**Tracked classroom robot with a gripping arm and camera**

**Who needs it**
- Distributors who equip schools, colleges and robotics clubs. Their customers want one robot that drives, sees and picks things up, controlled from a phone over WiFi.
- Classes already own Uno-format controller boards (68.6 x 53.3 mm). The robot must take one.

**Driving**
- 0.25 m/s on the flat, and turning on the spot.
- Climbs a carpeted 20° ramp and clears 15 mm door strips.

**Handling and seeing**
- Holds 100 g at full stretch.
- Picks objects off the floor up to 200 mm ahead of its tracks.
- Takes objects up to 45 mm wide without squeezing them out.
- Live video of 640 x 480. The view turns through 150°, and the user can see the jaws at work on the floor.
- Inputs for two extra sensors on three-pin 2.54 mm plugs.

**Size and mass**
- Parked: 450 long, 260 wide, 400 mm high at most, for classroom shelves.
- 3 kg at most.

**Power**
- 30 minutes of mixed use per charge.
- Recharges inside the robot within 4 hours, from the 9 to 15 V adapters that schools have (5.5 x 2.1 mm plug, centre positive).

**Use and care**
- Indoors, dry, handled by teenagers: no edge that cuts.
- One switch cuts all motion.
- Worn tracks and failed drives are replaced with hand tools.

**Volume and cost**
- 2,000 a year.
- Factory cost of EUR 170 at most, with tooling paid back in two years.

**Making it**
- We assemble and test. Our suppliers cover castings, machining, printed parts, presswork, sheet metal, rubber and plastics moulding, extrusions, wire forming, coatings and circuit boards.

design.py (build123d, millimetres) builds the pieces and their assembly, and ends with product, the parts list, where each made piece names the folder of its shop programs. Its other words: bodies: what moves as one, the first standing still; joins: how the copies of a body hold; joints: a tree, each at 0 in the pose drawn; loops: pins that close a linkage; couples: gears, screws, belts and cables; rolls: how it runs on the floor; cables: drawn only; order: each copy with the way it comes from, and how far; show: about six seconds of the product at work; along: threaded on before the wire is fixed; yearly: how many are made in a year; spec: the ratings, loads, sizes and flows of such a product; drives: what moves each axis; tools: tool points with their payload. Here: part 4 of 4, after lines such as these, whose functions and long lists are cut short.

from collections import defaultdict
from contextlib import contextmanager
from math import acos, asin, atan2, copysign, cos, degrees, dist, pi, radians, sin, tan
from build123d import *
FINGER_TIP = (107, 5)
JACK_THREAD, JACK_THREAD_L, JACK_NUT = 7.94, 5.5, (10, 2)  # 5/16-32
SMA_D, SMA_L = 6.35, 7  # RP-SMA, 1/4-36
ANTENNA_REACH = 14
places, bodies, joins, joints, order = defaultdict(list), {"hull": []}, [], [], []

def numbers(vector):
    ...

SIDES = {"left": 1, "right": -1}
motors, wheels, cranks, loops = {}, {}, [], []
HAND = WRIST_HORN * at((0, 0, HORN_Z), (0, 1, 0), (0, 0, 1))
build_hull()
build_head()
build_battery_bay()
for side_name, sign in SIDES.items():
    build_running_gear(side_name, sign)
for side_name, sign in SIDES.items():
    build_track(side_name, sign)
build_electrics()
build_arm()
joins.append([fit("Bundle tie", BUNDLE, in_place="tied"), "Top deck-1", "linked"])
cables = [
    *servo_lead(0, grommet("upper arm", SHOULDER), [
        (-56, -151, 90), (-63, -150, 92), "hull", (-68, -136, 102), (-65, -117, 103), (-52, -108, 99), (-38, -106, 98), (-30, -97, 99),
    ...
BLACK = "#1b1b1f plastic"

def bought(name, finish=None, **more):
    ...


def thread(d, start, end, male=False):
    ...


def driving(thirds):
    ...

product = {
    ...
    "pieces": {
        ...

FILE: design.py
        "Antenna": bought("dipole antenna 2.4 GHz 5 dBi, RP-SMA", "#2a2a30 plastic", grams=16, threads=[thread(SMA_D, (0, 1 - ANTENNA_REACH, 0), (0, SMA_L - ANTENNA_REACH, 0))]),
        "Battery": bought("lithium-ion pack 2S 7.4 V 2200 mAh, 20 A, with protection circuit, balancer and thermistor", "#1560d0 plastic", grams=98),
        "Battery tape": bought("self-adhesive hook-and-loop tape 20 x 50", BLACK, material="fabric"),
        "Charge socket": bought("insulated panel socket DC 5.5 x 2.1, 3 A", BLACK, grams=3, threads=[thread(JACK_THREAD, (0, 0, 0), (0, 0, JACK_THREAD_L), male=True)]),
        "Socket nut": bought("panel nut 5/16-32", "nickel", material="brass C360", threads=[thread(JACK_THREAD, (0, 0, 0), (0, 0, JACK_NUT[1]))]),
        "Charger": bought("charger module for two lithium-ion cells, 9 to 15 V in through a diode, 8.4 V 1 A out, with end of charge", "#14603c plastic", grams=2),
        "Charger tape": bought("double-sided acrylic foam tape 17 x 25", "grey plastic", material="foam"),
        "Grommet": bought("edge grommet strip for 1.5 sheet, 100 long", "black rubber", material="rubber EPDM"),
        "Cable stop": bought("crimp ring for a 3.4 cable", "brass", material="brass C260"),
        "Cable tie": bought("cable tie 2.5 x 100", "white plastic", material="PA6"),
        "Bundle tie": bought("cable tie 2.5 x 80", "white plastic", material="PA6"),
        "Stacking header 6": bought("raised pin header connector 1x6, 2.54, brass contacts", BLACK),
        "Stacking header 8": bought("raised pin header connector 1x8, 2.54, brass contacts", BLACK),
        "Stacking header 10": bought("raised pin header connector 1x10, 2.54, brass contacts", BLACK),
        "Riser socket": bought("pin socket connector 1x10, 2.54, one way plugged, brass contacts of 3 A", BLACK),
        "Riser header": bought("pin header connector 1x10, 2.54, one pin left out, brass contacts of 3 A", BLACK),
        "Servo header": bought("pin header 3x8, 2.54, 3 A a pin", BLACK),
        "Outlet header": bought("pin header 2x12, 2.54, 3 A a pin", "tin", grams=1.5),
        "Sensor header": bought("pin header 1x7, 2.54", "tin", grams=0.5),
        "Servo plug": bought("servo plug 3-pin, 2.54", BLACK),
        "Motor socket": bought("board socket JST VH 2-pin, 10 A", "white plastic"),
        "Motor plug": bought("cable plug JST VH 2-pin, 10 A", "white plastic"),
        "Battery socket": bought("board socket XT30 2-pin, 15 A steady, 30 A peak", "#e0b020 plastic"),
        "Battery plug": bought("cable plug XT30 2-pin, 15 A steady, 30 A peak", "#e0b020 plastic"),
        "Radio socket": bought("board socket JST XH 4-pin, 3 A", "white plastic"),
        "Radio plug": bought("cable plug JST XH 4-pin, 3 A", "white plastic"),
        "Charge inlet": bought("side-entry board socket JST XH 2-pin, 3 A", "white plastic"),
        "Charge plug": bought("cable plug JST XH 2-pin, 3 A", "white plastic"),
        "Main switch": bought("miniature toggle switch, one pole, on-on, right-angle for boards, lever moving up and down", "#c82818 plastic", grams=5),
        "USB plug": bought("USB-A plug", BLACK),
    },
    "bodies": bodies,
    "joins": joins,
    "joints": joints,
    "loops": loops,
    "couples": [{"follows": "idler crank", "drive": "grip", "ratio": -1, "between": cranks[::-1]}],
    "rolls": {"along": [0, -1, 0], "wheels": [[wheel, wheels[wheel]] for wheel in wheels if "middle" in wheel]},
    "drives": [  # a servo is rated at half of its stall torque
        *[{"joint": f"{name} track", "by": motors[f"{name} track"], "rated": 0.3, "peak": 0.73, "speed": 750} for name in SIDES],
        {"joint": "shoulder", "by": motors["shoulder"], "rated": 0.83, "peak": 1.66, "speed": 350},
        *[{"joint": name, "by": motors[name], "rated": 0.55, "peak": 1.1, "speed": 350} for name in ("elbow", "wrist", "grip")],
        *[{"joint": name, "by": motors[name], "rated": 0.09, "peak": 0.18, "speed": 600} for name in ("pan", "tilt")],
    ],
    "tools": [{"on": "Finger-1", "at": numbers((HAND * Pos(FINGER_TIP[0], 0, 0)).position), "payload_kg": 0.1}],
    "cables": cables,
    "order": order,
    "show": [
        *driving(range(1, 16)),
        {"move": {"shoulder": 85, "elbow": 15, "wrist": -86, "grip": 50, "pan": -35, "tilt": -8}, "seconds": 1.5},
        {"move": {"grip": 8}, "seconds": 0.6},
        {"move": {"shoulder": 10, "elbow": -15, "wrist": 30, "pan": 45, "tilt": 30}, "seconds": 1.5},
        *driving(range(14, -1, -1)),
        {"move": {"shoulder": 0, "elbow": 0, "wrist": 0, "grip": 0, "pan": 0, "tilt": 0}, "seconds": 1},
    ],
    "spec": {
        "grams": 2500,
        "size": [230, None, None],
        "volts": 7.4,
    },
}
